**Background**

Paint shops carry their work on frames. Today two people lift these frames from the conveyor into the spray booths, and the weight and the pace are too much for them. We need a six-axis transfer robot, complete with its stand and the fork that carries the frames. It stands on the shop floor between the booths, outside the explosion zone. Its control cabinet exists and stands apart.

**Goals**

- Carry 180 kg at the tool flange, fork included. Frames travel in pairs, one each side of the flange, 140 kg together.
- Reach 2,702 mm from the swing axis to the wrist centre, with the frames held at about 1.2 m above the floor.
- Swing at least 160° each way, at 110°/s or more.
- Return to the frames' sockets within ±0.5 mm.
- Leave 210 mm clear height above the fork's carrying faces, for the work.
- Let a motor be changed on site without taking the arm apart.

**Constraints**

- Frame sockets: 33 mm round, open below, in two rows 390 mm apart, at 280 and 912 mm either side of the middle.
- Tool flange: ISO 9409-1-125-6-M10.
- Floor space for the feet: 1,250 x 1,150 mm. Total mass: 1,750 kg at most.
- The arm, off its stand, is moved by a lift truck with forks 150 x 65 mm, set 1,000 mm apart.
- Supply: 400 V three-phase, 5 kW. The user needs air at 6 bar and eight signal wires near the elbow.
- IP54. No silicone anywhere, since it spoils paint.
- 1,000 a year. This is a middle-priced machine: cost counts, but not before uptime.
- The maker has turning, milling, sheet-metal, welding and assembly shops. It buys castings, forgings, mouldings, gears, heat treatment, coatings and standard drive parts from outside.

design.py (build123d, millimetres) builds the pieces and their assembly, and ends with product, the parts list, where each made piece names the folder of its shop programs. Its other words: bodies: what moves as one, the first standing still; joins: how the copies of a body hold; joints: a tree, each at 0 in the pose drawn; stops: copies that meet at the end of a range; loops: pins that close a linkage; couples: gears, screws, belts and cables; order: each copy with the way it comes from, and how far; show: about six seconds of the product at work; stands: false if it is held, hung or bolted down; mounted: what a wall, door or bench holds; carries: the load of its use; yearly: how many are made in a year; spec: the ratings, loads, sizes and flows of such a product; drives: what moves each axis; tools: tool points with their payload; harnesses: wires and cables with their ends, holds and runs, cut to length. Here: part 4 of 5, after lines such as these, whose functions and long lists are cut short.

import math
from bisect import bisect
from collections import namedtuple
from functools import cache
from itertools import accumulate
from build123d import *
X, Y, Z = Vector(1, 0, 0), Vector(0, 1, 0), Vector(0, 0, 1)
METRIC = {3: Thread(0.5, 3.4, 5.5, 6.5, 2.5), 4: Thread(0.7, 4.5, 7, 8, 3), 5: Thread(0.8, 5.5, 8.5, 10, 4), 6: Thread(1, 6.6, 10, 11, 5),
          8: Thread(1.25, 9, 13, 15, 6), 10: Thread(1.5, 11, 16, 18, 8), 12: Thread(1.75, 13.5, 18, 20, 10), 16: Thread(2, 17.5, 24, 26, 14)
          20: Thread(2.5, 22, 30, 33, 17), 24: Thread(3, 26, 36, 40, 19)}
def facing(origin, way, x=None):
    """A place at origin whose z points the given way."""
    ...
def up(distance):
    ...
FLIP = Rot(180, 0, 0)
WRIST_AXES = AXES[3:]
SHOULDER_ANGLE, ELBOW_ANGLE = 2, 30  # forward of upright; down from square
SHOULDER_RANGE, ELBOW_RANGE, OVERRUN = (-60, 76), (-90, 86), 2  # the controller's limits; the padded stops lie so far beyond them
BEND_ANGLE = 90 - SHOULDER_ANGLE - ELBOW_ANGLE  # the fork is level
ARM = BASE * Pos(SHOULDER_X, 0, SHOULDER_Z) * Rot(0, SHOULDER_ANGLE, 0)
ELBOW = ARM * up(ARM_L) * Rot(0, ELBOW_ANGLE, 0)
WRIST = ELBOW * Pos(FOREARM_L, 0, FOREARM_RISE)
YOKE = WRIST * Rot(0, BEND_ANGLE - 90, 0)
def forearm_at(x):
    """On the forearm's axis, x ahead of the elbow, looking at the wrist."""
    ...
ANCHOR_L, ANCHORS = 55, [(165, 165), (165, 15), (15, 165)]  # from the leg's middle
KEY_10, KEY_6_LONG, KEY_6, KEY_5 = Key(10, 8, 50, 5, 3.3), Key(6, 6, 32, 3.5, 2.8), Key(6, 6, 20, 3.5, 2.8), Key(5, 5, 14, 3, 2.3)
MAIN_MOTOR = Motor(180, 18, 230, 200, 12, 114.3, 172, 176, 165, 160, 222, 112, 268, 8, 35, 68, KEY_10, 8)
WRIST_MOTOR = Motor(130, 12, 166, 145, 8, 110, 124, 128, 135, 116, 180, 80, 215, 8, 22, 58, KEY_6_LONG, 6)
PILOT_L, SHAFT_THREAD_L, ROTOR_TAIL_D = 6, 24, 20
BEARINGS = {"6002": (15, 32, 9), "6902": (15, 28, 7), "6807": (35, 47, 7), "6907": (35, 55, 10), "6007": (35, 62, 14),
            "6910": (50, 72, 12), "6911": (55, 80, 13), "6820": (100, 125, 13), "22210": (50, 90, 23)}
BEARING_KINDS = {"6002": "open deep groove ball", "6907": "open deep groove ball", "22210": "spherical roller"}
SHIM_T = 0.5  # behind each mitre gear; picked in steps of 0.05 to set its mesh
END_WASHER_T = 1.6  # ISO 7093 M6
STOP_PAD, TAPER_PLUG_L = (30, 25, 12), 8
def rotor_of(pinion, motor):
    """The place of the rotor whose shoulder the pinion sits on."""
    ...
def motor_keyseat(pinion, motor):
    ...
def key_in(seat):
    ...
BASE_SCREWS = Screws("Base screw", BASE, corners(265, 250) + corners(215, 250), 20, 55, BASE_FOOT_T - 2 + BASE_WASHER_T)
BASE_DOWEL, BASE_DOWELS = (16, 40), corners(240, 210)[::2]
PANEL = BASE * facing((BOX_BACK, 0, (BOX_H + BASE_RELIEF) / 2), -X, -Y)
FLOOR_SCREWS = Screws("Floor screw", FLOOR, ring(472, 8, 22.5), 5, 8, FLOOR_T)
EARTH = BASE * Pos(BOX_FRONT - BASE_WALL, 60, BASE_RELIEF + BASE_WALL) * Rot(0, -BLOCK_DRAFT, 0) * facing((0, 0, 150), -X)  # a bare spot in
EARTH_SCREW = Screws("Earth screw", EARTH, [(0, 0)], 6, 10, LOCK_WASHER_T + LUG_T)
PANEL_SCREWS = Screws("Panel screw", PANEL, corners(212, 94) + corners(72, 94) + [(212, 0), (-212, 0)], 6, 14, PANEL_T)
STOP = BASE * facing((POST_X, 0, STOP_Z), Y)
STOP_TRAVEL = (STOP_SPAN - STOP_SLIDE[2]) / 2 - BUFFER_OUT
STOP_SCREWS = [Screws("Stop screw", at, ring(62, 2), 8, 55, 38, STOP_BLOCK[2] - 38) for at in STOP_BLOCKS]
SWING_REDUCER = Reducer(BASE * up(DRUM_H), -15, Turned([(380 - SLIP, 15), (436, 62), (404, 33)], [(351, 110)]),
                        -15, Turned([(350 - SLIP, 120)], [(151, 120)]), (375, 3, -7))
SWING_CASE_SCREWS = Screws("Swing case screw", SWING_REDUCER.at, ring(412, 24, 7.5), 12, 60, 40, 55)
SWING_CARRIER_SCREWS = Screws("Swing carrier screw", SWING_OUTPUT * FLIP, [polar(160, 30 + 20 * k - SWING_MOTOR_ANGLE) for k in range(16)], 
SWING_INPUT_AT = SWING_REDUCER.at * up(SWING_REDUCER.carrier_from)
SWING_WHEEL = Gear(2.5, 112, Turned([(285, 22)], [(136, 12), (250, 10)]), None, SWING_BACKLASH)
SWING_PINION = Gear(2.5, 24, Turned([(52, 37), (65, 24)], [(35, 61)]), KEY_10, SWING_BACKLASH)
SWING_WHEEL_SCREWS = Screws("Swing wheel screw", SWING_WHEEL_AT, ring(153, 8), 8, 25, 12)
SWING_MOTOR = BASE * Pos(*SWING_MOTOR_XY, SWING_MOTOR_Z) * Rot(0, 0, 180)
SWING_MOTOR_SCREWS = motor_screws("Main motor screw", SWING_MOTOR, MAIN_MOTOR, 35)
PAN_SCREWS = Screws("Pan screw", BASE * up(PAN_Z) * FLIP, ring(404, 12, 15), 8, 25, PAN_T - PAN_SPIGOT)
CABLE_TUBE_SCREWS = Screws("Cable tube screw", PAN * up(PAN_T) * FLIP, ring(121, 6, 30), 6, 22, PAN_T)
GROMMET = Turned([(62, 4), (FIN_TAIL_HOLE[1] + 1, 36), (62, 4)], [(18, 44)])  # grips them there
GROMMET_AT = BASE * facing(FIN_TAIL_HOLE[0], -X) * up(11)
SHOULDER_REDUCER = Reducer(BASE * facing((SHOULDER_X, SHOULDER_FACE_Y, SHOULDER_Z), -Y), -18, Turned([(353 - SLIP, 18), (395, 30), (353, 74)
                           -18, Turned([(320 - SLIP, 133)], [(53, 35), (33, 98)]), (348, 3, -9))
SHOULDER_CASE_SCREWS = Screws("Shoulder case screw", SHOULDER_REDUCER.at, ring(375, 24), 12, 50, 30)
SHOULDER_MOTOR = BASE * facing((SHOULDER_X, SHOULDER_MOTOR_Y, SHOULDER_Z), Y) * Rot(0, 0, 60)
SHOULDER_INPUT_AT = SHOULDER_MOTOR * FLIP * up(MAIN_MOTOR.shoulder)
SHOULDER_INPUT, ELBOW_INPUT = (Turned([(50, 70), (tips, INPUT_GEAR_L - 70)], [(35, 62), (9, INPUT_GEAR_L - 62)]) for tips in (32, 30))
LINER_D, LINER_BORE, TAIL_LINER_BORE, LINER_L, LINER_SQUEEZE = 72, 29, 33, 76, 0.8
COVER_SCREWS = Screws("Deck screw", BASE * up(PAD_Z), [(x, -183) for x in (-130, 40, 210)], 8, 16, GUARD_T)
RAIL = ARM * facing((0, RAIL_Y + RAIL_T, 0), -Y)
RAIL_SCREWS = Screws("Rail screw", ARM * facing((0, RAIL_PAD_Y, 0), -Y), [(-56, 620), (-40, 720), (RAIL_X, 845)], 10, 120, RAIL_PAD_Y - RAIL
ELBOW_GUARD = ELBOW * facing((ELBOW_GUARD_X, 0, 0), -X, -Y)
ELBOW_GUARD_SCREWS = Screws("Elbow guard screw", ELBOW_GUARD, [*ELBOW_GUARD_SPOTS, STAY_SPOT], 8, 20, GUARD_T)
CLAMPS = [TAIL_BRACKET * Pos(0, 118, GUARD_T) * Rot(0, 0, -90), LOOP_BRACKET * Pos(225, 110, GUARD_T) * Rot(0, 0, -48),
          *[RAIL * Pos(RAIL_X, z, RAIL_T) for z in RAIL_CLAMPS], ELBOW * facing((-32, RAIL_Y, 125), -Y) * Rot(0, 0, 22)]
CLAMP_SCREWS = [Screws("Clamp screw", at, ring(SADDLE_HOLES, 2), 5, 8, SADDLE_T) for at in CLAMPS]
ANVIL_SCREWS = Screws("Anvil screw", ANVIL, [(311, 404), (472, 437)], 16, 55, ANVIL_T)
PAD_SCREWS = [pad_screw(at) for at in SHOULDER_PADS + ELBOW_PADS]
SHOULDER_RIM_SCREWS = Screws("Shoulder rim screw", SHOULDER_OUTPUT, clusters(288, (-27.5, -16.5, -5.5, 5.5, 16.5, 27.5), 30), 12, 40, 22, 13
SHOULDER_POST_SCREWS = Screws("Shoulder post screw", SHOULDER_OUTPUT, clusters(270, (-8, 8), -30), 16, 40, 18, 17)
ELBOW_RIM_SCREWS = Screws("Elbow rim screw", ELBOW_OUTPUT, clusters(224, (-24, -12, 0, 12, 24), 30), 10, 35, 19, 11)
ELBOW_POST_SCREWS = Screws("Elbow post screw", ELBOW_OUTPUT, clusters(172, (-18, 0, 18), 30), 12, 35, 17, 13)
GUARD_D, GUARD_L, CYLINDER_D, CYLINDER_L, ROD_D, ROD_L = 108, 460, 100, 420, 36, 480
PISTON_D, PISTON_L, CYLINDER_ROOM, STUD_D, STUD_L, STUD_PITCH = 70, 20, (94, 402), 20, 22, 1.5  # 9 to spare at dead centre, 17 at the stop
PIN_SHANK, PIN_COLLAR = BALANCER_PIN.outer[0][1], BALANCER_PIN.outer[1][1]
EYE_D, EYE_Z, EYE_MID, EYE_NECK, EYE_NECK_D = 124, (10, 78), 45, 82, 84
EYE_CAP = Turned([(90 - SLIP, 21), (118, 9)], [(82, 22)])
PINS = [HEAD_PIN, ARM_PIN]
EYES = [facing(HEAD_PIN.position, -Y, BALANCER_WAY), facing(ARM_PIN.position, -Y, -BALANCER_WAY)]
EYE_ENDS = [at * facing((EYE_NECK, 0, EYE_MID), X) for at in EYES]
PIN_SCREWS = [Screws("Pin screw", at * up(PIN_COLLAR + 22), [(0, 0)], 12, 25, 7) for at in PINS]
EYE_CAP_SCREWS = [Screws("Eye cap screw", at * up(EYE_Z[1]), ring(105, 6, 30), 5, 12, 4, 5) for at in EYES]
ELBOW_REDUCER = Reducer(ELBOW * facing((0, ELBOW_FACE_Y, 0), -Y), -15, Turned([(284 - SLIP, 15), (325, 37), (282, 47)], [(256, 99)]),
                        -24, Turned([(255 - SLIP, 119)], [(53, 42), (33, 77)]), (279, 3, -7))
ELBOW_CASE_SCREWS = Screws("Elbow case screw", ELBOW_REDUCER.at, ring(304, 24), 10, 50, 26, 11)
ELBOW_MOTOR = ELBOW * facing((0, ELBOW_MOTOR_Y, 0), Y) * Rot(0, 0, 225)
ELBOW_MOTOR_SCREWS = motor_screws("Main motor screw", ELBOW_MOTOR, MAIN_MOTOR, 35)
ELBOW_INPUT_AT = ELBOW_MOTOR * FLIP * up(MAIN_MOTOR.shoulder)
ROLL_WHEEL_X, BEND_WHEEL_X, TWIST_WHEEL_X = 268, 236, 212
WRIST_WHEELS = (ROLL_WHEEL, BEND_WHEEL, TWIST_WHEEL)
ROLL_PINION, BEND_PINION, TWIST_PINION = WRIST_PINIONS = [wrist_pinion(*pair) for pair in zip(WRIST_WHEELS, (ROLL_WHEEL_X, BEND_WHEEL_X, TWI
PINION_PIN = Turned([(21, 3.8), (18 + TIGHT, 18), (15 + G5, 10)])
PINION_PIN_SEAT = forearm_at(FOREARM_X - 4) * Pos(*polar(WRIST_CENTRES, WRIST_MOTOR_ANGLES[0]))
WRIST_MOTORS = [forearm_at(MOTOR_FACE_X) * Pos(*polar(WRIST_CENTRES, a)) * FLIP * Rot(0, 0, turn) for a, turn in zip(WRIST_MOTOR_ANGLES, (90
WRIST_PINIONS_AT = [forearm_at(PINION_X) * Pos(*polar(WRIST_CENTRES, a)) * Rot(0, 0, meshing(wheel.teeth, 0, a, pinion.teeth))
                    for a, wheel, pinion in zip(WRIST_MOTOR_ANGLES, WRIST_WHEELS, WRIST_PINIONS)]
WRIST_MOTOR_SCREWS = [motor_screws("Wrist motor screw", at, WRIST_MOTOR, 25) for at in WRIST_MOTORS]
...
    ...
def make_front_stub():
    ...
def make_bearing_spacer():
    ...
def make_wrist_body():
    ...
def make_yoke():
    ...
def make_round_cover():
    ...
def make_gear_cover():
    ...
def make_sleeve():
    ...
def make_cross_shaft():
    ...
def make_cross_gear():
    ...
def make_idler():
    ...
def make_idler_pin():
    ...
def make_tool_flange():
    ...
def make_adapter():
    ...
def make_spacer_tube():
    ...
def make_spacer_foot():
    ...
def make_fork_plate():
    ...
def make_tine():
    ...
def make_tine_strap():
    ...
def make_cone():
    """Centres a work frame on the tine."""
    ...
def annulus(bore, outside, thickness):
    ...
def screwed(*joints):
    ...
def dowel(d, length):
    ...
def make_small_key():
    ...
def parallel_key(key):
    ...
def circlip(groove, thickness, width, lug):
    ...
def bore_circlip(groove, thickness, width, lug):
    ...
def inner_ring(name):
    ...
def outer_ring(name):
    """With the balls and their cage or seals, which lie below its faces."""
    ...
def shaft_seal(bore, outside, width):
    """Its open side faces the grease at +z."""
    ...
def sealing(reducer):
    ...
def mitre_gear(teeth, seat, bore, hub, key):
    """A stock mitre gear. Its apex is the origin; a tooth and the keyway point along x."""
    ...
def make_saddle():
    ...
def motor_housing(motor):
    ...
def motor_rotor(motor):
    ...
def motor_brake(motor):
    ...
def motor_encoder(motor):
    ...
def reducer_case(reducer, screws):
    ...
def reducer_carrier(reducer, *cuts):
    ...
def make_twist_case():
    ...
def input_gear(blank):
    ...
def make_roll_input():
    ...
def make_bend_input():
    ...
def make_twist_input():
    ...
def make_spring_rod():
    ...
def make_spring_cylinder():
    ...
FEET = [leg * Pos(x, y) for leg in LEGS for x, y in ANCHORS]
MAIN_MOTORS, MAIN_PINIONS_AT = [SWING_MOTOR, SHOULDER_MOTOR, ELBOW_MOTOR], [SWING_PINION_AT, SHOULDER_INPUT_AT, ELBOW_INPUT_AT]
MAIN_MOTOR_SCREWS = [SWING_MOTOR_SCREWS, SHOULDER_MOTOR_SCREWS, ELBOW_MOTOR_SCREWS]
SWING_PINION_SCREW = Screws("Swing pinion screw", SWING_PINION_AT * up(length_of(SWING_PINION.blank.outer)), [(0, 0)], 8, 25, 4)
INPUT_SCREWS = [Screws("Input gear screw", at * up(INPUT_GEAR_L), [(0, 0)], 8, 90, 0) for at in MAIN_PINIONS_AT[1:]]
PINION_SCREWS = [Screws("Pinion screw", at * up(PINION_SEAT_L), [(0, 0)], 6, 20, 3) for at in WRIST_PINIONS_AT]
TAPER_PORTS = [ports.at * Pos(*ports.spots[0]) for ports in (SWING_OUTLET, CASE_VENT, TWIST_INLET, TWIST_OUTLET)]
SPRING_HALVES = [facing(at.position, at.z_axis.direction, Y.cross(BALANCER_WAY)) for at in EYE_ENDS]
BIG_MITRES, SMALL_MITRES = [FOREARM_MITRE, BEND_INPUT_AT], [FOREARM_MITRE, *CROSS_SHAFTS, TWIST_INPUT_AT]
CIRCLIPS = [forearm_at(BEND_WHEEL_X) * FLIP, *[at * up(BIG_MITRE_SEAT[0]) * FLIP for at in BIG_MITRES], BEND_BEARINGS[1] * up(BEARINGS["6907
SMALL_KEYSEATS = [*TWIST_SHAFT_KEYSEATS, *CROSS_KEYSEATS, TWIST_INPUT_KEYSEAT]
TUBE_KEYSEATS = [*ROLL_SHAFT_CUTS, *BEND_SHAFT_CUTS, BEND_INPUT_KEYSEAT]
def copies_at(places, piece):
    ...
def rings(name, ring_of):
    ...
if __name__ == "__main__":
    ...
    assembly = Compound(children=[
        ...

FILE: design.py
        GROMMET_AT * turned(GROMMET),  # Cable grommet-1
        *copies_at(CLAMPS, make_saddle()),  # Saddle
        *screwed(*CLAMP_SCREWS),  # Clamp screw

        SHOULDER_REDUCER.at * reducer_case(SHOULDER_REDUCER, SHOULDER_CASE_SCREWS),  # Shoulder case-1
        SHOULDER_REDUCER.at * reducer_carrier(SHOULDER_REDUCER, SHOULDER_RIM_SCREWS.tapped, SHOULDER_POST_SCREWS.tapped),  # Shoulder carrier-1
        sealing(SHOULDER_REDUCER),  # Shoulder O-ring-1
        *screwed(SHOULDER_CASE_SCREWS),  # Shoulder case screw
        SHOULDER_INPUT_AT * input_gear(SHOULDER_INPUT),  # Shoulder input-1
        ELBOW_INPUT_AT * input_gear(ELBOW_INPUT),  # Elbow input-1
        *screwed(*INPUT_SCREWS),  # Input gear screw
        *copies_at([at * FLIP * up(12) for at in MAIN_MOTORS[1:]], shaft_seal(50, 72, 8)),  # Input seal
        ARM * make_lower_arm(),  # Lower arm-1
        *screwed(SHOULDER_RIM_SCREWS),  # Shoulder rim screw
        *screwed(SHOULDER_POST_SCREWS),  # Shoulder post screw
        RAIL * make_harness_rail(),  # Harness rail-1
        *copies_at([RAIL_SCREWS.at * Pos(x, y) for x, y in RAIL_SCREWS.spots], make_rail_post()),  # Rail post
        *screwed(RAIL_SCREWS),  # Rail screw

        *copies_at([at * up(-PIN_SHANK) for at in PINS], make_balancer_pin()),  # Balancer pin
        *copies_at(EYES, make_balancer_eye()),  # Balancer eye
        *rings("22210", inner_ring),  # Inner ring 22210
        *rings("22210", outer_ring),  # Outer ring 22210
        *copies_at([at * up(EYE_Z[0]) for at in EYES], shaft_seal(60, 80, 8)),  # Eye seal
        *copies_at([screws.at * up(1) for screws in PIN_SCREWS], make_pin_washer()),  # Pin washer
        *screwed(*PIN_SCREWS),  # Pin screw
        *copies_at([screws.at * up(-EYE_CAP.outer[0][1]) for screws in EYE_CAP_SCREWS], make_eye_cap()),  # Eye cap
        *screwed(*EYE_CAP_SCREWS),  # Eye cap screw
        SPRING_HALVES[0] * make_spring_rod(),  # Balancer rod-1
        SPRING_HALVES[1] * make_spring_cylinder(),  # Balancer cylinder-1

        ELBOW_REDUCER.at * reducer_case(ELBOW_REDUCER, ELBOW_CASE_SCREWS),  # Elbow case-1
        ELBOW_REDUCER.at * reducer_carrier(ELBOW_REDUCER, ELBOW_RIM_SCREWS.tapped, ELBOW_POST_SCREWS.tapped),  # Elbow carrier-1
        sealing(ELBOW_REDUCER),  # Elbow O-ring-1
        *screwed(ELBOW_CASE_SCREWS),  # Elbow case screw
        *screwed(ELBOW_RIM_SCREWS),  # Elbow rim screw
        *screwed(ELBOW_POST_SCREWS),  # Elbow post screw
        ELBOW * make_elbow_housing(),  # Elbow housing-1
        ELBOW_GUARD * make_elbow_guard(),  # Elbow guard-1
        *screwed(ELBOW_GUARD_SCREWS),  # Elbow guard screw
        STAY_AT * make_guard_stay(),  # Guard stay-1
        *screwed(STAY_SCREW),  # Stay screw
        MOTOR_PLATE * make_motor_plate(),  # Motor plate-1
        *screwed(MOTOR_PLATE_SCREWS),  # Motor plate screw
        *copies_at([MOTOR_PLATE * Pos(x, y, -14) for x, y in PLATE_DOWELS], dowel(*PLATE_DOWEL)),  # Plate dowel
        PINION_PIN_SEAT * up(PINION_PIN.outer[0][1]) * FLIP * make_pinion_pin(),  # Pinion pin-1

        *copies_at(WRIST_MOTORS, motor_housing(WRIST_MOTOR)),  # Wrist motor
        *copies_at(WRIST_MOTORS, motor_brake(WRIST_MOTOR)),  # Wrist brake
        *copies_at(WRIST_MOTORS, motor_encoder(WRIST_MOTOR)),  # Wrist encoder
        *copies_at([rotor_of(at, WRIST_MOTOR) for at in WRIST_PINIONS_AT], motor_rotor(WRIST_MOTOR)),  # Wrist rotor
        *copies_at([key_in(motor_keyseat(at, WRIST_MOTOR)) for at in WRIST_PINIONS_AT], parallel_key(KEY_6_LONG)),  # Pinion key
        *screwed(*WRIST_MOTOR_SCREWS),  # Wrist motor screw
        WRIST_PINIONS_AT[0] * make_roll_pinion(),  # Roll pinion-1
        WRIST_PINIONS_AT[1] * make_bend_pinion(),  # Bend pinion-1
        WRIST_PINIONS_AT[2] * make_twist_pinion(),  # Twist pinion-1
        *copies_at([screws.at for screws in PINION_SCREWS], make_pinion_washer()),  # Pinion washer
        *screwed(*PINION_SCREWS),  # Pinion screw
        forearm_at(ROLL_WHEEL_X) * make_roll_wheel(),  # Roll wheel-1
        forearm_at(BEND_WHEEL_X) * make_bend_wheel(),  # Bend wheel-1
        forearm_at(TWIST_WHEEL_X) * make_twist_wheel(),  # Twist wheel-1

        FOREARM * make_forearm(),  # Forearm-1
        *screwed(FOREARM_SCREWS),  # Forearm screw
        RETAINER * make_bearing_retainer(),  # Bearing retainer-1
        *screwed(RETAINER_SCREWS),  # Retainer screw
        RETAINER * up(-23) * shaft_seal(60, 75, 8),  # Forearm seal-1
        ROLL_SHAFT_AT * make_roll_shaft(),  # Roll shaft-1
        BEND_SHAFT_AT * make_bend_shaft(),  # Bend shaft-1
        TWIST_TUBE_AT * make_twist_shaft(),  # Twist shaft-1
        TWIST_SHAFT_AT * make_rear_stub(),  # Rear stub-1
        FRONT_STUB_AT * make_front_stub(),  # Front stub-1
        *copies_at([key_in(seat) for seat in TUBE_KEYSEATS], parallel_key(KEY_6)),  # Tube key
        *copies_at([key_in(seat) for seat in SMALL_KEYSEATS], make_small_key()),  # Small key
        forearm_at(ROLL_WHEEL_X) * FLIP * circlip(52, 2, 5.4, 7.2),  # Large circlip-1
        *copies_at(CIRCLIPS, circlip(33, 1.5, 3.9, 5.6)),  # Circlip
        *copies_at([screws.at * up(0.5) for screws in END_SCREWS], annulus(6.4, 18, END_WASHER_T)),  # End washer
        *screwed(*END_SCREWS),  # End screw
        *rings("6911", inner_ring),  # Inner ring 6911
        *rings("6911", outer_ring),  # Outer ring 6911
        *rings("6807", inner_ring),  # Inner ring 6807
        *rings("6807", outer_ring),  # Outer ring 6807
        *rings("6902", inner_ring),  # Inner ring 6902
        *rings("6902", outer_ring),  # Outer ring 6902

        ROLL_REDUCER.at * reducer_case(ROLL_REDUCER, ROLL_CASE_SCREWS),  # Roll case-1
        ROLL_REDUCER.at * reducer_carrier(ROLL_REDUCER, ROLL_CARRIER_SCREWS.holes),  # Roll carrier-1
        forearm_at(ROLL_INPUT_X) * make_roll_input(),  # Roll input-1
        sealing(ROLL_REDUCER),  # Roll O-ring-1
        *screwed(ROLL_CASE_SCREWS),  # Roll case screw
        *screwed(ROLL_CARRIER_SCREWS),  # Roll carrier screw
        WRIST * make_wrist_body(),  # Wrist body-1
        *rings("6007", inner_ring),  # Inner ring 6007
        *rings("6007", outer_ring),  # Outer ring 6007
        ROLL_OUTPUT * up(BEARINGS["6007"][2]) * make_bearing_spacer(),  # Bearing spacer-1
        *rings("6907", inner_ring),  # Inner ring 6907
        *rings("6907", outer_ring),  # Outer ring 6907
        *copies_at(BIG_MITRES, mitre_gear(BIG_MITRE, BIG_MITRE_SEAT, 35, 50, KEY_6)),  # Bend mitre
        *copies_at(SMALL_MITRES, mitre_gear(SMALL_MITRE, SMALL_MITRE_SEAT, 15, 26, KEY_5)),  # Twist mitre
        *copies_at([at * up(BIG_MITRE_SEAT[1] - SHIM_T) for at in BIG_MITRES], annulus(35.1, 45, SHIM_T)),  # Large shim
        *copies_at([at * up(SMALL_MITRE_SEAT[1] - SHIM_T) for at in SMALL_MITRES], annulus(15.1, 21, SHIM_T)),  # Small shim
        *rings("6910", inner_ring),  # Inner ring 6910
        *rings("6910", outer_ring),  # Outer ring 6910
        SUPPORT_FACE * FLIP * shaft_seal(*WRIST_SEAL),  # Wrist seal-1

        YOKE * make_yoke(),  # Yoke-1
        BEND_REDUCER.at * reducer_case(BEND_REDUCER, BEND_CASE_SCREWS),  # Bend case-1
        BEND_REDUCER.at * reducer_carrier(BEND_REDUCER, BEND_CARRIER_SCREWS.holes),  # Bend carrier-1
        BEND_INPUT_AT * up(BIG_MITRE_SEAT[0] - TIP) * make_bend_input(),  # Bend input-1
        sealing(BEND_REDUCER),  # Bend O-ring-1
        *screwed(BEND_CASE_SCREWS),  # Bend case screw
        *screwed(BEND_CARRIER_SCREWS),  # Bend carrier screw
        ROUND_COVER * make_round_cover(),  # Round cover-1
        *screwed(ROUND_COVER_SCREWS),  # Round cover screw
        *copies_at([at * up(SLEEVE_Y) for at in SLEEVES], make_sleeve()),  # Sleeve
        *screwed(*SLEEVE_SCREWS),  # Sleeve screw
        *rings("6002", inner_ring),  # Inner ring 6002
        *rings("6002", outer_ring),  # Outer ring 6002
        *copies_at([at * up(CROSS_SHAFT_Y) for at in CROSS_SHAFTS], make_cross_shaft()),  # Cross shaft
        *copies_at([at * up(CROSS_GEAR_Y) for at in CROSS_SHAFTS], make_cross_gear()),  # Cross gear
        IDLER_SEAT * up(-IDLER_PIN.outer[0][1]) * make_idler_pin(),  # Idler pin-1
        IDLER_AT * make_idler(),  # Idler-1
        IDLER_AT * up(IDLER_GROOVE[1]) * bore_circlip(IDLER_GROOVE[0], 1.2, 3.2, 5.4),  # Idler circlip-1
        GEAR_COVER * make_gear_cover(),  # Gear cover-1
        *screwed(GEAR_COVER_SCREWS),  # Gear cover screw

        TWIST_REDUCER.at * make_twist_case(),  # Twist case-1
        TWIST_REDUCER.at * reducer_carrier(TWIST_REDUCER, FLANGE_SCREWS.tapped),  # Twist carrier-1
        TWIST_INPUT_AT * up(CROSS_SHAFT_Y) * make_twist_input(),  # Twist input-1
        sealing(TWIST_REDUCER),  # Twist O-ring-1
        *screwed(TWIST_CASE_SCREWS),  # Twist case screw
        FLANGE_AT * make_tool_flange(),  # Tool flange-1
        *screwed(FLANGE_SCREWS),  # Flange screw

        TOOL * Pos(*TOOL_DOWEL[0], -10) * dowel(10, 16),  # Dowel-1
        TOOL * up(-ADAPTER.outer[0][1]) * make_adapter(),  # Adapter-1
        *screwed(ADAPTER_SCREWS),  # Adapter screw
        FORK * up(SPACER_FOOT_T) * make_spacer_tube(),  # Spacer tube-1
        FORK * make_spacer_foot(),  # Spacer foot-1
        *screwed(SPACER_SCREWS),  # Spacer screw
        FORK * up(-FORK_PLATE_T) * make_fork_plate(),  # Fork plate-1
        *copies_at(TINES, make_tine()),  # Tine
        *copies_at([at * up(-TINE - STRAP_T) for at in TINES], make_tine_strap()),  # Tine strap
        *screwed(*TINE_SCREWS),  # Tine screw
        *copies_at([at * Pos(x, 0) for at in TINES for x in CONE_X], make_cone()),  # Cone
    ])


# ---------------------------------------------------------------- list of pieces

BLUE, SKY, OCHRE, BLACK = "#1d3c9c paint", "#1668b8 paint", "#9c8a45 paint", "#17181b paint"
IRON, CAST_ALLOY, ALLOY = "ductile iron", "aluminium A356", "aluminium 6061-T6"  # the foundry delivers A356 hardened to T6
MILD, GEAR_STEEL, SHAFT_STEEL, PIN_STEEL = "mild steel S235", "case-hardening steel 16MnCr5", "steel C45", "alloy steel 42CrMo4"


def xyz(vector):
    return [round(v, 6) for v in vector]


def spot(at):
    return xyz(at.position)


def way(at):
    return xyz(at.z_axis.direction)


def made(material, finish, *names):
    return {name: {"folder": name.lower().replace(" ", "_"), "material": material, "finish": finish} for name in names}


def bought(name, material="steel", finish="bright steel", **more):
    return {"bought": name, "material": material, "finish": finish, **more}


def threads(place, *cuts):
    """The tapped holes of a bought piece that stands at place."""
    mouths = [(cut, place.inverse() * cut.at * Pos(x, y)) for cut in cuts for x, y in cut.spots]
    return [{"male": False, "d": cut.d, "pitch": cut.pitch, "from": spot(at), "to": spot(at * up(-cut.depth))} for cut, at in mouths]


def thread(male, d, pitch, start, end):
    return {"male": male, "d": d, "pitch": pitch, "from": [0, 0, start], "to": [0, 0, end]}


def servo(kind, name, motor, grams):
    end = thread(False, motor.end_screw, METRIC[motor.end_screw].pitch, -motor.shaft_end, SHAFT_THREAD_L - motor.shaft_end)
    return {f"{kind} motor": bought(name, finish=BLACK, grams=grams[0]), f"{kind} rotor": bought(name, grams=grams[1], threads=[end]),
            f"{kind} brake": bought(name, finish=BLACK, grams=grams[2]), f"{kind} encoder": bought(name, "aluminium", BLACK, grams=grams[3])}


def reducer_pieces(axis, name, reducer, grams, *output, ports=()):
    return {f"{axis} case": bought(name, finish=BLUE, grams=grams[0], threads=threads(reducer.at, *ports)),
            f"{axis} carrier": bought(name, finish="blackened steel", grams=grams[1], threads=threads(reducer.at, *[screws.tapped for screws in output])),
            f"{axis} O-ring": {"bought": f"ORING {reducer.o_ring[0]}x{reducer.o_ring[1]}"}}


# Turns of a reducer's input for one of its joint, both counted from the link that carries the input
RATIO = {"swing": 34.6, "shoulder": 203.5, "elbow": 192.75, "roll": 56, "bend": -81, "twist": 61}
# The swing's main bearing allows 20 kN m in work and 39 in an emergency stop; the arm gives it 12 at rest and 23 in such a stop.
REDUCERS = {"swing": "hollow cycloidal reducer, size 320C, 3136 N m, 35.6:1, with centre gear",
            "shoulder": "cycloidal reducer with input gear, size 700N, 7000 N m, 203.5:1",
            "elbow": "cycloidal reducer with input gear, size 500N, 4900 N m, 192.75:1",
            "roll": "sealed hollow cycloidal reducer, built to order, 1000 N m, 56:1",
            "bend": "cycloidal reducer, built to order with two seats for its input shaft, 1000 N m, 80:1",
            "twist": "cycloidal reducer with flatted flange, built to order with a guided input shaft, 620 N m, 61:1"}
# Screws are of class 12.9 at the reducers and the stops and 8.8 elsewhere, and are set with threadlocker.
# Flat joints without an O-ring (carriers, motors, motor plate, grease pan, cable tube, covers, hatch) are bedded in silicone-free liquid gasket, which isn't drawn
SHOWN_SCREWS = [SWING_CASE_SCREWS, SHOULDER_CASE_SCREWS, SHOULDER_RIM_SCREWS, SHOULDER_POST_SCREWS, EYE_CAP_SCREWS[0], ELBOW_CASE_SCREWS, ELBOW_RIM_SCREWS,
                ELBOW_POST_SCREWS, MOTOR_PLATE_SCREWS, FOREARM_SCREWS, ROLL_CASE_SCREWS, ROUND_COVER_SCREWS, GEAR_COVER_SCREWS, TWIST_CASE_SCREWS, ANVIL_SCREWS]
BARE_SCREWS = [BASE_SCREWS, STOP_SCREWS[0], PAN_SCREWS, CABLE_TUBE_SCREWS, PANEL_SCREWS, HEAVY_SCREWS[0], BOARD_SCREWS, TONGUE_SCREWS, SWING_MOTOR_SCREWS,
               SWING_CARRIER_SCREWS, SWING_WHEEL_SCREWS, SWING_PINION_SCREW, COVER_SCREWS, CLAMP_SCREWS[0], INPUT_SCREWS[0], RAIL_SCREWS, PIN_SCREWS[0],
               ELBOW_GUARD_SCREWS, WRIST_MOTOR_SCREWS[0], PINION_SCREWS[0], RETAINER_SCREWS, IDLER_SCREW, ROLL_CARRIER_SCREWS, BEND_CASE_SCREWS,
               BEND_CARRIER_SCREWS, SLEEVE_SCREWS[0], FLANGE_SCREWS, ADAPTER_SCREWS, SPACER_SCREWS, TINE_SCREWS[0], FLOOR_SCREWS, EARTH_SCREW,
               HATCH_SCREWS, STAY_SCREW, PAD_SCREWS[0], EARTH_BAR_SCREWS]
GAS_SPRING = "gas spring with rod guard, nitrogen, 24 to 28 kN, 288 stroke"  # pinned on empty, then charged through its valve

pieces = {
    **made(MILD, SKY, "Foot", "Leg", "Gusset", "Long rail", "Short rail", "Top plate"),
    **made(IRON, BLUE, "Base", "Turning head", "Lower arm", "Balancer eye", "Wrist body"), **made(IRON, OCHRE, "Forklift bracket"),
    **made(CAST_ALLOY, BLUE, "Elbow housing", "Forearm", "Yoke", "Round cover", "Gear cover"), **made(ALLOY, BLUE, "Motor plate", "Eye cap"),
    **made(MILD, BLUE, "Connector panel", "Board hatch", "Anvil"),
    **made(MILD, BLACK, "Cable cover", "Loop bracket", "Tail bracket", "Harness rail", "Rail post", "Elbow guard", "Guard stay"),
    **made(MILD, "zinc steel", "Grease pan", "Floor cover", "Harness tongue", "Bearing retainer", "Spacer tube", "Spacer foot"),
    **made(MILD, "yellow zinc", "Adapter"), **made(MILD, "bright steel", "Twist shaft"), **made(ALLOY, "black anodised aluminium", "Cable hood"),
    **made(GEAR_STEEL, "bright steel", "Swing wheel", "Swing pinion", "Roll wheel", "Bend wheel", "Twist wheel", "Roll pinion", "Bend pinion",
           "Twist pinion", "Cross gear", "Idler"),
    **made(SHAFT_STEEL, "bright steel", "Cable tube", "Roll shaft", "Bend shaft", "Rear stub", "Front stub", "Bearing spacer", "Sleeve", "Cross shaft", "Idler pin",
           "Pinion pin", "Tube spacer"),
    **made(SHAFT_STEEL, "blackened steel", "Swing washer", "Pinion washer", "Pin washer", "Stop block", "Stop slide"), **made(SHAFT_STEEL, "yellow zinc", "Tool flange"),
    **made(PIN_STEEL, "bright steel", "Balancer pin", "Stop rod"),
    **made(ALLOY, "aluminium", "Fork plate", "Tine", "Tine strap", "Cone"),
    **made("FR4", "green plastic", "Encoder board"),
    **servo("Main", "AC servo motor 5 kW 400 V 13 A, 31.8 N m, 4500 rpm, with 24 V brake and absolute encoder", MAIN_MOTOR, (11500, 6500, 4500, 600)),
    **servo("Wrist", "AC servo motor 1.8 kW 400 V 6 A, 11.5 N m, 4500 rpm, with 24 V brake and absolute encoder", WRIST_MOTOR, (5200, 2700, 1900, 300)),
    **reducer_pieces("Swing", REDUCERS["swing"], SWING_REDUCER, (29000, 46000)),
    **reducer_pieces("Shoulder", REDUCERS["shoulder"], SHOULDER_REDUCER, (22000, 72000), SHOULDER_RIM_SCREWS, SHOULDER_POST_SCREWS),
    **reducer_pieces("Elbow", REDUCERS["elbow"], ELBOW_REDUCER, (14000, 40000), ELBOW_RIM_SCREWS, ELBOW_POST_SCREWS),
    **reducer_pieces("Roll", REDUCERS["roll"], ROLL_REDUCER, (3900, 6600)), **reducer_pieces("Bend", REDUCERS["bend"], BEND_REDUCER, (3000, 7200)),
    **reducer_pieces("Twist", REDUCERS["twist"], TWIST_REDUCER, (4000, 4000), FLANGE_SCREWS, ports=[TWIST_OUTLET]),
    "Swing input": bought(REDUCERS["swing"], grams=9000, threads=threads(SWING_INPUT_AT, SWING_WHEEL_SCREWS.tapped)),
    "Shoulder input": bought(REDUCERS["shoulder"], grams=950), "Elbow input": bought(REDUCERS["elbow"], grams=900),
    "Roll input": bought(REDUCERS["roll"], grams=820), "Bend input": bought(REDUCERS["bend"], grams=880),
    "Twist input": bought(REDUCERS["twist"], grams=190, threads=threads(TWIST_INPUT_AT * up(CROSS_SHAFT_Y), TWIST_INPUT_SCREW.tapped)),
    "Balancer rod": bought(GAS_SPRING, finish=BLUE, grams=7500, threads=[thread(True, STUD_D, STUD_PITCH, 0, -STUD_L)]),
    "Balancer cylinder": bought(GAS_SPRING, finish=BLUE, grams=15500, threads=[thread(True, STUD_D, STUD_PITCH, 0, -STUD_L)]),
    "Bend mitre": bought("mitre gear, module 2.5, 34 teeth, bore 35 with keyway, case-hardened and ground"),
    "Twist mitre": bought("mitre gear, module 2, 20 teeth, bore 15 with keyway, case-hardened and ground"),
    **{f"{side} ring {name}": bought(f"{BEARING_KINDS.get(name, 'sealed deep groove ball')} bearing {name} C3, {d} x {outside} x {width}", "bearing steel 100Cr6")
       for name, (d, outside, width) in BEARINGS.items() for side in ("Inner", "Outer")},
    **{name: bought(f"rotary shaft seal {size}, type A, nbr", "rubber", "black rubber")
       for name, size in (("Tube seal", "100 x 120 x 12"), ("Eye seal", "60 x 80 x 8"), ("Wrist seal", "50 x 72 x 7"))},
    **{name: bought(f"rotary shaft seal {size}, type A, fkm", "rubber FKM", "black rubber") for name, size in (("Input seal", "50 x 72 x 8"), ("Forearm seal", "60 x 75 x 8"))},

    **{name: bought(f"parallel key DIN6885 A {key.width} x {key.height} x {key.length}, steel C45", SHAFT_STEEL)
       for name, key in (("Main key", KEY_10), ("Pinion key", KEY_6_LONG), ("Tube key", KEY_6))},
    "Small key": bought("parallel key DIN6885 B 5 x 5 x 14, square ends, steel C45", SHAFT_STEEL),
    "Large shim": bought("shim ring DIN 988 35 x 45 x 0.5"), "Small shim": bought("shim ring DIN 988 15 x 21 x 0.5"),
    "Circlip": bought("shaft circlip DIN 471 35 x 1.5, groove 33 x 1.6", "spring steel", "blackened steel", flexible=True),
    "Tube circlip": bought("spiral shaft circlip of one turn, without lugs, 100 x 1.5, groove 97.5 x 1.6", "spring steel", "blackened steel", flexible=True),
    "Idler circlip": bought("bore circlip DIN 472 32 x 1.2, groove 33.7 x 1.3", "spring steel", "blackened steel", flexible=True),
    "Large circlip": bought("shaft circlip DIN 471 55 x 2, groove 52 x 2.15", "spring steel", "blackened steel", flexible=True),
    **{screws.name: {"bought": f"ISO4762 M{screws.size}x{screws.length}", "finish": finish}
       for sets, finish in ((SHOWN_SCREWS, "#142a70 paint"), (BARE_SCREWS, "zinc steel")) for screws in sets},
    "Anchor": {"bought": f"ROD M16x{ANCHOR_L}"}, "Anchor washer": {"bought": "ISO7089 M16"}, "Anchor nut": {"bought": "ISO4032 M16"},
    "Base washer": {"bought": "ISO7089 M20", "finish": "blackened steel"}, "Bracket bolt": {"bought": "ISO4017 M16x45"}, "Dowel": {"bought": "ISO2338 10x16"},
    **{name: {"bought": f"ISO2338 {d}x{length}"} for name, (d, length) in (("Base dowel", BASE_DOWEL), ("Plate dowel", PLATE_DOWEL))},
    "Taper plug": bought("taper screw plug DIN906 M10x1, steel, hexagon socket 5", MILD, "zinc steel", threads=[thread(True, 10, 1, 0, -TAPER_PLUG_L)]),
    "Earth lock washer": bought("serrated lock washer DIN6798 A M6, 11 x 0.7, zinc steel", "spring steel", "zinc steel"),
    "Hatch lock washer": bought("serrated lock washer DIN6798 A M4, 8 x 0.5, zinc steel", "spring steel", "zinc steel"),
    "Earth bar": bought("earth terminal bar, brass, 8 ways for 10 mm2", "brass", "brass", grams=75),
    "End washer": bought("large or penny washer ISO7093 M6, 18 x 1.6, zinc steel", MILD, "zinc steel"),
    "Grease plug": bought("screw plug DIN908 M10x1, steel, hexagon socket 5", MILD, "zinc steel", threads=[thread(True, 10, 1, 0, -8)]),
    "Standoff": bought("board pillar M3 x 10 with stud, brass", "brass", "brass",
                       threads=[thread(True, 3, 0.5, 0, -6), thread(False, 3, 0.5, STANDOFF_L, STANDOFF_L - 6)]),
    "Buffer": bought("hollow buffer, hard polyurethane, 40 x 25 x 24", "polyurethane", "black plastic", grams=22),
    "Stop pad": bought("stop pad, hard polyurethane, 30 x 25 x 12, counterbored for M6", "polyurethane", "black plastic", grams=12),
    "Hood gland": bought("split rubber cable gland insert for a bore of 88, a hole for each of 14 lines, IP65", "rubber", "black rubber"),
    "Saddle": bought("two-hole pipe saddle clamp for 72, 36 x 3", MILD, "zinc steel"),
    **{name: bought(f"slit rubber clamp liner {LINER_D} x {bore} x {LINER_L}", "rubber", "black rubber")
       for name, bore in (("Clamp liner", LINER_BORE), ("Tail liner", TAIL_LINER_BORE))},
    "Cable grommet": bought("slit rubber cable grommet for a hole of 56, bore 18", "rubber", "black rubber"),
    "Panel gasket": bought("self-adhesive EPDM foam sealing strip 6 x 3", "foam", "black rubber"),
    "Controller socket": bought("heavy-duty connector, bulkhead housing size 16B with lever and gasket, 500 V", "aluminium", "grey paint", grams=130),
    "User socket": bought("M12 panel feed-through, 8 pins, 30 V, 2 A", "brass", "nickel", grams=21, threads=[thread(True, 16, 1.5, 0, -USER_SOCKET_BACK)]),
    "Air union": bought("push-in bulkhead union for 8 mm tube, 10 bar", "brass", "nickel", grams=45, threads=[thread(True, 16, 1.5, 0, -AIR_UNION_BACK)]),
    "Bulkhead nut": bought("panel nut M16x1.5, 19 across flats", "brass", "nickel", threads=[thread(False, 16, 1.5, 0, 3)]),
}


# ---------------------------------------------------------------- what moves as one


def some(name, *numbers):
    return [f"{name}-{n}" for n in numbers]


def first(name, count, after=0):
    return some(name, *range(after + 1, after + count + 1))


def one(*names):
    return [f"{name}-1" for name in names]


def heads(screws, which=0):
    """The screws of a joint; which counts the joints that use the same screw."""
    return first(screws.name, len(screws.spots), which * len(screws.spots))


def all_heads(*joints):
    return [copy for screws in joints for copy in heads(screws)]


def stator(kind, n):
    return [f"{kind} {part}-{n}" for part in ("motor", "brake", "encoder")]


LINERS = ["Tail liner-1", *first("Clamp liner", len(CLAMPS) - 1)]


def clamp(n):
    return [LINERS[n - 1], f"Saddle-{n}", *heads(CLAMP_SCREWS[0], n - 1)]


def pin(n):
    return [f"{name}-{n}" for name in ("Balancer pin", "Inner ring 22210", "Pin washer", "Pin screw")]


def eye(n):
    return [*[f"{name}-{n}" for name in ("Balancer eye", "Outer ring 22210", "Eye seal", "Eye cap")], *heads(EYE_CAP_SCREWS[0], n - 1)]


def pads(*numbers):
    return some("Stop pad", *numbers) + some("Pad screw", *numbers)


def shaft_ends(*numbers):
    return some("End washer", *numbers) + some("End screw", *numbers)


bodies = {
    "base": one("Base"), "swing stop": one("Stop slide"),
    "head": [*one("Turning head", "Swing carrier", "Tube seal", "Input seal", "Cable cover", "Loop bracket", "Tail bracket", "Shoulder case", "Shoulder O-ring"),
             *stator("Main", 1), *stator("Main", 2), *first("Main motor screw", 8), *all_heads(SWING_CARRIER_SCREWS, SHOULDER_CASE_SCREWS), *first("Deck screw", 7),
             *first("Forklift bracket", 4), *first("Bracket bolt", 8), *first("Grease plug", 3), *clamp(1), *clamp(2), *pin(1), *pads(1, 2),
             *one("Cable grommet", "Cable hood", "Hood gland", "Anvil"), *heads(ANVIL_SCREWS)],
    "swing input": [*one("Swing input", "Swing wheel"), *first("Outer ring 6820", 2), *heads(SWING_WHEEL_SCREWS)],
    "swing rotor": one("Main rotor", "Main key", "Swing pinion", "Swing washer", "Swing pinion screw"),
    "shoulder rotor": ["Main rotor-2", "Main key-2", "Shoulder input-1", "Input gear screw-1"],
    "arm": [*one("Lower arm", "Shoulder carrier", "Elbow carrier", "Harness rail"), *first("Rail post", 3), *some("Grease plug", 4, 5), *clamp(3), *clamp(4), *pin(2), *pads(4),
            *all_heads(SHOULDER_RIM_SCREWS, SHOULDER_POST_SCREWS, ELBOW_RIM_SCREWS, ELBOW_POST_SCREWS, RAIL_SCREWS)],
    "balancer": ["Balancer rod-1", *eye(1)],
    "balancer stroke": ["Balancer cylinder-1", *eye(2)],
    "elbow rotor": ["Main rotor-3", "Main key-3", "Elbow input-1", "Input gear screw-2"],
    "forearm": [*one("Elbow housing", "Elbow case", "Elbow O-ring", "Elbow guard", "Motor plate", "Forearm", "Bearing retainer", "Forearm seal",
                     "Outer ring 6911", "Roll case", "Roll O-ring", "Guard stay", "Stay screw"),
                "Input seal-2", "User socket-2", "Air union-2", *some("Bulkhead nut", 2, 4), *some("Grease plug", 6, 7, 8), *clamp(5), *pads(3),
                "Taper plug-2", "Pinion pin-1", "Inner ring 6002-7", *first("Plate dowel", 2),
                *stator("Main", 3), *heads(ELBOW_MOTOR_SCREWS, 2),
                *stator("Wrist", 1), *stator("Wrist", 2), *stator("Wrist", 3), *first("Wrist motor screw", 12),
                *all_heads(ELBOW_CASE_SCREWS, ELBOW_GUARD_SCREWS, MOTOR_PLATE_SCREWS, FOREARM_SCREWS, RETAINER_SCREWS, ROLL_CASE_SCREWS)],
    **{f"{axis} rotor": [f"{axis.title()} pinion-1", *[f"{name}-{n}" for name in ("Wrist rotor", "Pinion key", "Pinion washer", "Pinion screw")]]
       + ["Outer ring 6002-7"] * (axis == "roll")
       for n, axis in enumerate(WRIST_AXES, 1)},
    "roll shaft": [*one("Roll shaft", "Roll wheel", "Roll input", "Large circlip", "Inner ring 6911", "Outer ring 6807"), *some("Tube key", 1, 2)],
    "wrist": [*one("Wrist body", "Roll carrier", "Bend carrier", "Outer ring 6007", "Outer ring 6910", "Wrist seal"), *first("Outer ring 6907", 3), "Grease plug-9",
              *all_heads(ROLL_CARRIER_SCREWS, BEND_CARRIER_SCREWS)],
    "bend shaft": [*one("Bend shaft", "Bend wheel", "Bend mitre", "Bearing spacer", "Large shim", "Inner ring 6807", "Inner ring 6007", "Inner ring 6907"),
                   *some("Outer ring 6902", 1, 2), *some("Circlip", 1, 2), *some("Tube key", 3, 4)],
    "bend input": ["Bend input-1", "Bend mitre-2", "Large shim-2", "Tube key-5", *some("Circlip", 3, 4), *some("Inner ring 6907", 2, 3)],
    "twist shaft": [*one("Twist shaft", "Rear stub", "Front stub", "Twist wheel", "Twist mitre", "Small shim"),
                    *some("Inner ring 6902", 1, 2), *some("Small key", 1, 2), *shaft_ends(1, 2)],
    "yoke": [*one("Yoke", "Bend case", "Bend O-ring", "Round cover", "Gear cover", "Idler pin", "Inner ring 6910", "Twist case", "Twist O-ring"), "Inner ring 6002-5",
             *first("Sleeve", 2), *first("Sleeve screw", 8), *first("Outer ring 6002", 4), "Outer ring 6002-6", *some("Grease plug", 10, 11, 12), *shaft_ends(7),
             *some("Taper plug", 3, 4),
             *all_heads(BEND_CASE_SCREWS, ROUND_COVER_SCREWS, GEAR_COVER_SCREWS, TWIST_CASE_SCREWS)],
    "upper cross shaft": ["Cross shaft-1", "Cross gear-1", "Twist mitre-2", "Small shim-2", *some("Inner ring 6002", 1, 2), *some("Small key", 3, 4), *shaft_ends(3, 4)],
    "idler": ["Idler-1", "Outer ring 6002-5", "Idler circlip-1"],
    "lower cross shaft": ["Cross shaft-2", "Cross gear-2", "Twist mitre-3", "Small shim-3", *some("Inner ring 6002", 3, 4), *some("Small key", 5, 6), *shaft_ends(5, 6)],
    "twist input": ["Twist input-1", "Twist mitre-4", "Small shim-4", "Inner ring 6002-6", "Small key-7", *shaft_ends(8)],
    "flange": [*one("Tool flange", "Twist carrier", "Dowel", "Adapter", "Spacer tube", "Spacer foot", "Fork plate"), *first("Tine", 2), *first("Tine strap", 2),
               *first("Tine screw", 8), *first("Cone", 8), *all_heads(FLANGE_SCREWS, ADAPTER_SCREWS, SPACER_SCREWS)],
}

# The tight ring of each bearing, or both at the balancer, and its seat. Any other ring slides, between shoulders or as its shaft's floating end.
BEARING_FITS = [*[(f"{side} ring 22210-{n}", f"Balancer {seat}-{n}") for n in (1, 2) for side, seat in (("Inner", "pin"), ("Outer", "eye"))],
                *[(f"Outer ring 6820-{n}", "Swing input-1") for n in (1, 2)], ("Inner ring 6911-1", "Roll shaft-1"),
                *[(f"Inner ring {name}-1", "Bend shaft-1") for name in ("6807", "6007", "6907")], *[(f"Inner ring 6907-{n}", "Bend input-1") for n in (2, 3)],
                ("Inner ring 6902-1", "Rear stub-1"), ("Outer ring 6902-2", "Bend shaft-1"), ("Inner ring 6910-1", "Sleeve-1"),
                *[(f"Inner ring 6002-{n}", f"Cross shaft-{(n + 1) // 2}") for n in (1, 2, 3, 4)],
                ("Outer ring 6002-5", "Idler-1"), ("Outer ring 6002-6", "Twist case-1"), ("Outer ring 6002-7", "Roll pinion-1")]
PRESSED = [("Tube seal-1", "Turning head-1"), ("Cable hood-1", "Turning head-1"), ("Input seal-1", "Turning head-1"), ("Input seal-2", "Elbow housing-1"),
           ("Forearm seal-1", "Forearm-1"), ("Wrist seal-1", "Wrist body-1"), ("Eye seal-1", "Balancer eye-1"), ("Eye seal-2", "Balancer eye-2"),
           ("Balancer pin-1", "Turning head-1"), ("Balancer pin-2", "Lower arm-1"), ("Idler pin-1", "Yoke-1"), ("Dowel-1", "Tool flange-1"),
           ("Cable grommet-1", "Turning head-1"), ("Hood gland-1", "Cable hood-1"), ("Pinion pin-1", "Elbow housing-1"),
           *[(f"{kind} dowel-{n}", seat) for kind, seat in (("Base", "Top plate-1"), ("Plate", "Elbow housing-1")) for n in (1, 2)]]
RAIL_LEGS = {"Long rail": [(1, 2), (3, 4)] * 2, "Short rail": [(1, 4), (2, 3)] * 2}
joins = [
    # MAG fillet welds in the pedestal, TIG in the spacer and the twist shaft
    *[[f"Leg-{n}", other, "weld"] for n in (1, 2, 3, 4) for other in (f"Foot-{n}", "Top plate-1")],
    *[[f"Gusset-{n}", f"{other}-{(n + 1) // 2}", "weld"] for n in range(1, 9) for other in ("Leg", "Foot")],
    *[[f"{rail}-{n}", f"Leg-{leg}", "weld"] for rail, pairs in RAIL_LEGS.items() for n, pair in enumerate(pairs, 1) for leg in pair],
    *[[f"{rail}-{n}", "Top plate-1", "weld"] for rail in RAIL_LEGS for n in (3, 4)],
    ["Spacer tube-1", "Adapter-1", "weld"], ["Spacer tube-1", "Spacer foot-1", "weld"],
    ["Twist shaft-1", "Rear stub-1", "weld"], ["Twist shaft-1", "Front stub-1", "weld"],
    *[[*pair, "press"] for pair in BEARING_FITS + PRESSED],
    ["Panel gasket-1", "Base-1", "glue"], *[[f"Tine strap-{n}", f"Tine-{n}", "clamp"] for n in (1, 2)],
    *[[f"Cone-{n}", f"Tine-{(n + 3) // 4}", "press"] for n in range(1, 9)],
    *[[f"Saddle-{n}", copy, "clamp"] for n, copy in enumerate(LINERS, 1)],
]


# ---------------------------------------------------------------- axes and drives


def hinge(name, on, at, moves=None, reach=None, drawn=0):
    limits = {"range": [angle - drawn for angle in reach]} if reach else {}
    return {"name": name, "type": "hinge", "on": on, "moves": moves or name, "at": spot(at), "axis": way(at), **limits}


def geared(follows, drive, ratio, *between):
    return {"follows": follows, "drive": drive, "ratio": ratio, "between": list(between)}


def reduced(follows, axis, *between):
    return {**geared(follows, axis, RATIO[axis], *between), "unit": True}


joints = [
    hinge("swing", "base", SWING_REDUCER.at * up(40), "head", (-180, 180)),
    hinge("shoulder", "head", SHOULDER_REDUCER.at * up(40) * FLIP, "arm", SHOULDER_RANGE, SHOULDER_ANGLE),
    hinge("elbow", "arm", ELBOW_REDUCER.at * up(35) * FLIP, "forearm", ELBOW_RANGE, ELBOW_ANGLE),
    hinge("roll", "forearm", ROLL_REDUCER.at, "wrist", (-360, 360)),
    hinge("bend", "wrist", BEND_REDUCER.at * FLIP, "yoke", (-130, 130), BEND_ANGLE),
    hinge("twist", "yoke", TWIST_REDUCER.at * up(24), "flange", (-360, 360)),
    hinge("balancer", "head", EYES[0] * up(EYE_MID)),
    {"name": "balancer stroke", "type": "slide", "on": "balancer", "moves": "balancer stroke", "at": spot(SPRING_HALVES[0] * up(GUARD_L)), "axis": way(SPRING_HALVES[0]),
     "range": [-265, 23]},
    {"name": "swing stop", "type": "slide", "on": "base", "moves": "swing stop", "at": spot(STOP), "axis": way(STOP), "range": [-STOP_TRAVEL, STOP_TRAVEL]},
    hinge("swing input", "head", SWING_REDUCER.at * up(40)), hinge("swing rotor", "head", SWING_MOTOR),
    hinge("shoulder rotor", "head", SHOULDER_MOTOR), hinge("elbow rotor", "forearm", ELBOW_MOTOR * FLIP),
    *[hinge(f"{axis} rotor", "forearm", at * FLIP) for axis, at in zip(WRIST_AXES, WRIST_MOTORS)],
    hinge("roll shaft", "forearm", forearm_at(SPIGOT_X + 6)),
    hinge("bend input", "yoke", BEND_REDUCER.at * FLIP), hinge("bend shaft", "wrist", ROLL_OUTPUT * up(7)),
    hinge("twist input", "yoke", TWIST_REDUCER.at), hinge("lower cross shaft", "yoke", SLEEVES[1] * up(GEAR_FLOOR_Y)), hinge("idler", "yoke", IDLER_SEAT * up(24)),
    hinge("upper cross shaft", "yoke", SLEEVES[0] * up(GEAR_FLOOR_Y)), hinge("twist shaft", "wrist", ROLL_OUTPUT * up(150)),
]
WRIST_GEARING = [wheel.teeth / pinion.teeth for wheel, pinion in zip(WRIST_WHEELS, WRIST_PINIONS)]
# Each wrist train follows its own joint here. Roll also turns the bend and twist trains, and bend the twist train, degree for degree
couples = [
    reduced("swing input", "swing", "Swing input-1", "Swing carrier-1"),
    geared("swing rotor", "swing input", -SWING_WHEEL.teeth / SWING_PINION.teeth, "Swing pinion-1", "Swing wheel-1"),
    reduced("shoulder rotor", "shoulder", "Shoulder input-1", "Shoulder carrier-1"),
    reduced("elbow rotor", "elbow", "Elbow input-1", "Elbow carrier-1"),
    reduced("roll shaft", "roll", "Roll input-1", "Roll carrier-1"),
    reduced("bend input", "bend", "Bend input-1", "Bend carrier-1"),
    geared("bend shaft", "bend input", -1 - 1 / RATIO["bend"], "Bend mitre-1", "Bend mitre-2"),
    reduced("twist input", "twist", "Twist input-1", "Twist carrier-1"),
    geared("lower cross shaft", "twist input", -1, "Twist mitre-3", "Twist mitre-4"),
    geared("idler", "lower cross shaft", -1, "Idler-1", "Cross gear-2"),
    geared("upper cross shaft", "idler", -1, "Cross gear-1", "Idler-1"),
    geared("twist shaft", "upper cross shaft", 1, "Twist mitre-1", "Twist mitre-2"),
    *[geared(f"{axis} rotor", f"{axis} shaft", -ratio, f"{axis.title()} pinion-1", f"{axis.title()} wheel-1") for axis, ratio in zip(WRIST_AXES, WRIST_GEARING)],
]


def drive(joint, kind, n, rated, peak, speed, coupled=None):
    return {"joint": joint, "by": [f"{kind} motor-{n}", f"{kind} rotor-{n}"], "rated": rated, "peak": peak, "speed": speed, "brake": True,
            **({"with": coupled} if coupled else {})}


# Each rating is the lesser of the reducer's and of the motor's through its gearing at 85%; both give 2.5 times as much at peak.
# The motors hold their rated torque to 2700 rpm; the top speeds are reached with less, by field weakening.
# At full stretch the gas spring takes 7500 of the 9600 N m on the shoulder; in no pose does it leave the drive more than 5400.
# The twist motor turns with roll as well as with bend
drives = [drive("swing", "Main", 1, 3100, 7800, 125), drive("shoulder", "Main", 2, 5500, 13750, 115), drive("elbow", "Main", 3, 4900, 12250, 125),
          drive("roll", "Wrist", 1, 1000, 2500, 182), drive("bend", "Wrist", 2, 1000, 2500, 175, "roll"), drive("twist", "Wrist", 3, 618, 1500, 265, "bend")]


# ---------------------------------------------------------------- order of assembly


def put(copies, at, travel):
    """The copies come in against the z of at."""
    return {"put": [copies] if isinstance(copies, str) else copies, "from": way(at), "travel": travel}


def start(*copies):
    return {"put": list(copies)}


def screw(screws, which=0):
    return put(heads(screws, which), screws.at, screws.length + screws.sunk + 5)


def from_beside(screws, name=None):
    """Where something stands over them, screws come in from the nearer side."""
    left = [at.position.Y > screws.at.position.Y for at in screws.places]
    return [{"put": [f"{name or screws.name}-{n}" for n, here in enumerate(left, 1) if here == (side > 0)],
             "path": [xyz(screws.at.z_axis.direction * (screws.length + screws.sunk + 5)), xyz(Y * side * 400)]} for side in (1, -1)]


def built(name, steps, at, travel):
    return [{"group": name, "steps": steps}, put("@" + name, at, travel)]


def bearing(name, n=1):
    return [f"Inner ring {name}-{n}", f"Outer ring {name}-{n}"]


def shaft_end(n):
    return [put(f"End washer-{n}", END_SCREWS[n - 1].at, 10), screw(END_SCREWS[n - 1], n - 1)]


def key(kind, n):
    return put(f"{kind} key-{n}", {"Tube": TUBE_KEYSEATS, "Small": SMALL_KEYSEATS}[kind][n - 1].at, 10)


def stop_pad(n):
    return [put(f"Stop pad-{n}", PAD_SCREWS[n - 1].at, 20), screw(PAD_SCREWS[n - 1], n - 1)]


def taper_plug(n):
    return put(f"Taper plug-{n}", TAPER_PORTS[n - 1], 20)


def sealed(axis, reducer, *parts):
    return [start(*one(f"{axis} case", f"{axis} carrier", *parts)), put(f"{axis} O-ring-1", reducer.at * FLIP, 150)]


def motor_steps(axis, kind, n, gear):
    motor, at, screws = (MAIN_MOTOR, MAIN_PINIONS_AT[n - 1], MAIN_MOTOR_SCREWS) if kind == "Main" else (WRIST_MOTOR, WRIST_PINIONS_AT[n - 1], WRIST_MOTOR_SCREWS)
    steps = [start(*stator(kind, n), f"{kind} rotor-{n}"), put(gear[0], motor_keyseat(at, motor).at, 100), *[put(copy, at, 150) for copy in gear[1:]]]
    if axis == "roll":
        steps.append(put(bearing("6002", 7), at, 20))
    return [*built(f"{axis} motor", steps, at * FLIP, 160 if kind == "Main" else 124), put(heads(screws[n - 1], n - 1), at * FLIP, 300)]


def through_side(copies, forward, lift=0):
    """Into the wrist body through the bend reducer's opening, then back along the forearm."""
    moves = ([Y * lift] if lift else []) + [FOREARM.z_axis.direction * forward, Y * -150]
    return {"put": [copies] if isinstance(copies, str) else copies, "path": [xyz(move) for move in moves]}


ABOVE, BELOW, LEFT, RIGHT, AHEAD, BEHIND = Location(), FLIP, facing((0, 0, 0), Y), facing((0, 0, 0), -Y), FOREARM, FOREARM * FLIP
pedestal_steps = [
    start(*first("Foot", 4)), put(first("Leg", 4), ABOVE, 50), put(first("Gusset", 8), ABOVE, 700),
    *[put(some(rail, *pair), ABOVE, 700) for pair in ((1, 2), (3, 4)) for rail in RAIL_LEGS], put("Top plate-1", ABOVE, 50),
    *[put(first(name, len(FEET)), ABOVE, 80) for name in ("Anchor", "Anchor washer", "Anchor nut")], put(first("Base dowel", 2), ABOVE, 40)]
head_steps = [start("Turning head-1"), put("Cable hood-1", BELOW, 300), put("Tube seal-1", BELOW, 100), put("Input seal-1", LEFT, 200), put("Balancer pin-1", RIGHT, 200)]
swing_steps = [
    start("Base-1"), taper_plug(1), *built("swing stop", [start("Stop rod-1"), put("Stop slide-1", LEFT, 120), put("Buffer-1", LEFT, 60), put("Buffer-2", RIGHT, 60),
                                                          put("Stop block-1", LEFT, 60), put("Stop block-2", RIGHT, 60)], ABOVE, 80),
    screw(STOP_SCREWS[0]), screw(STOP_SCREWS[1], 1),
    *built("swing reducer", [*sealed("Swing", SWING_REDUCER, "Swing input"), put(bearing("6820", 1), BELOW, 30), put("Tube spacer-1", ABOVE, 150),
                             put(bearing("6820", 2), ABOVE, 30), put("Cable tube-1", BELOW, 200), put("Tube circlip-1", ABOVE, 50)], ABOVE, 220),
    screw(SWING_CASE_SCREWS), put("Swing wheel-1", ABOVE, 80), screw(SWING_WHEEL_SCREWS), *built("head", head_steps, ABOVE, 200), screw(SWING_CARRIER_SCREWS),
    put("Grease pan-1", BELOW, 180), screw(PAN_SCREWS), screw(CABLE_TUBE_SCREWS),
    put("Floor cover-1", BELOW, 30), screw(FLOOR_SCREWS), put("Panel gasket-1", PANEL, 20),
    put("Earth lock washer-1", EARTH, 20), screw(EARTH_SCREW)]
balancer_steps = [
    start("Balancer rod-1", "Balancer cylinder-1"), *[put(f"Balancer eye-{n}", at * FLIP, 40) for n, at in enumerate(EYE_ENDS, 1)],
    put(first("Eye seal", 2), LEFT, 30), put(bearing("22210", 1), RIGHT, 70), put(bearing("22210", 2), RIGHT, 70)]
elbow_steps = [start("Elbow housing-1"), put("Input seal-2", LEFT, 150), put("Pinion pin-1", AHEAD, 50), put(first("Plate dowel", 2), BEHIND, 30), taper_plug(2), *stop_pad(3),
               *built("elbow reducer", sealed("Elbow", ELBOW_REDUCER), RIGHT, 150), screw(ELBOW_CASE_SCREWS)]
wrist_steps = [
    start("Wrist body-1"), put(bearing("6907"), BEHIND, 140), put("Bearing spacer-1", BEHIND, 140), put(bearing("6007"), BEHIND, 40),
    *built("bend shaft", [start("Bend shaft-1"), put(bearing("6902", 2), AHEAD, 20)], BEHIND, 180),
    through_side("Large shim-1", 42), through_side("Tube key-4", 54, 5), through_side("Bend mitre-1", 42), through_side("Circlip-2", 36),
    *built("twist shaft", [start("Twist shaft-1"), put("Rear stub-1", BEHIND, 40), put("Front stub-1", AHEAD, 40)], BEHIND, 1000),
    through_side("Small shim-1", 24), through_side("Small key-2", 24, 4), through_side("Twist mitre-1", 24),
    through_side("End washer-2", 16), through_side("End screw-2", 18), put("Grease plug-9", AHEAD, 20), put(bearing("6910"), LEFT, 40),
    put("Wrist seal-1", LEFT, 40), *built("roll reducer", sealed("Roll", ROLL_REDUCER, "Roll input"), BEHIND, 850), screw(ROLL_CARRIER_SCREWS)]


def cartridge(n):
    steps = [start(f"Sleeve-{n}"), put(bearing("6002", 2 * n), LEFT, 30), put(f"Cross shaft-{n}", RIGHT, 110), put(bearing("6002", 2 * n - 1), RIGHT, 40),
             put(f"Small shim-{n + 1}", RIGHT, 30), key("Small", 2 * n + 1), put(f"Twist mitre-{n + 1}", RIGHT, 30), *shaft_end(2 * n + 1), key("Small", 2 * n + 2)]
    return [*built(f"cartridge {n}", steps, LEFT, 140), screw(SLEEVE_SCREWS[n - 1], n - 1), put(f"Cross gear-{n}", LEFT, 40), *shaft_end(2 * n + 2)]
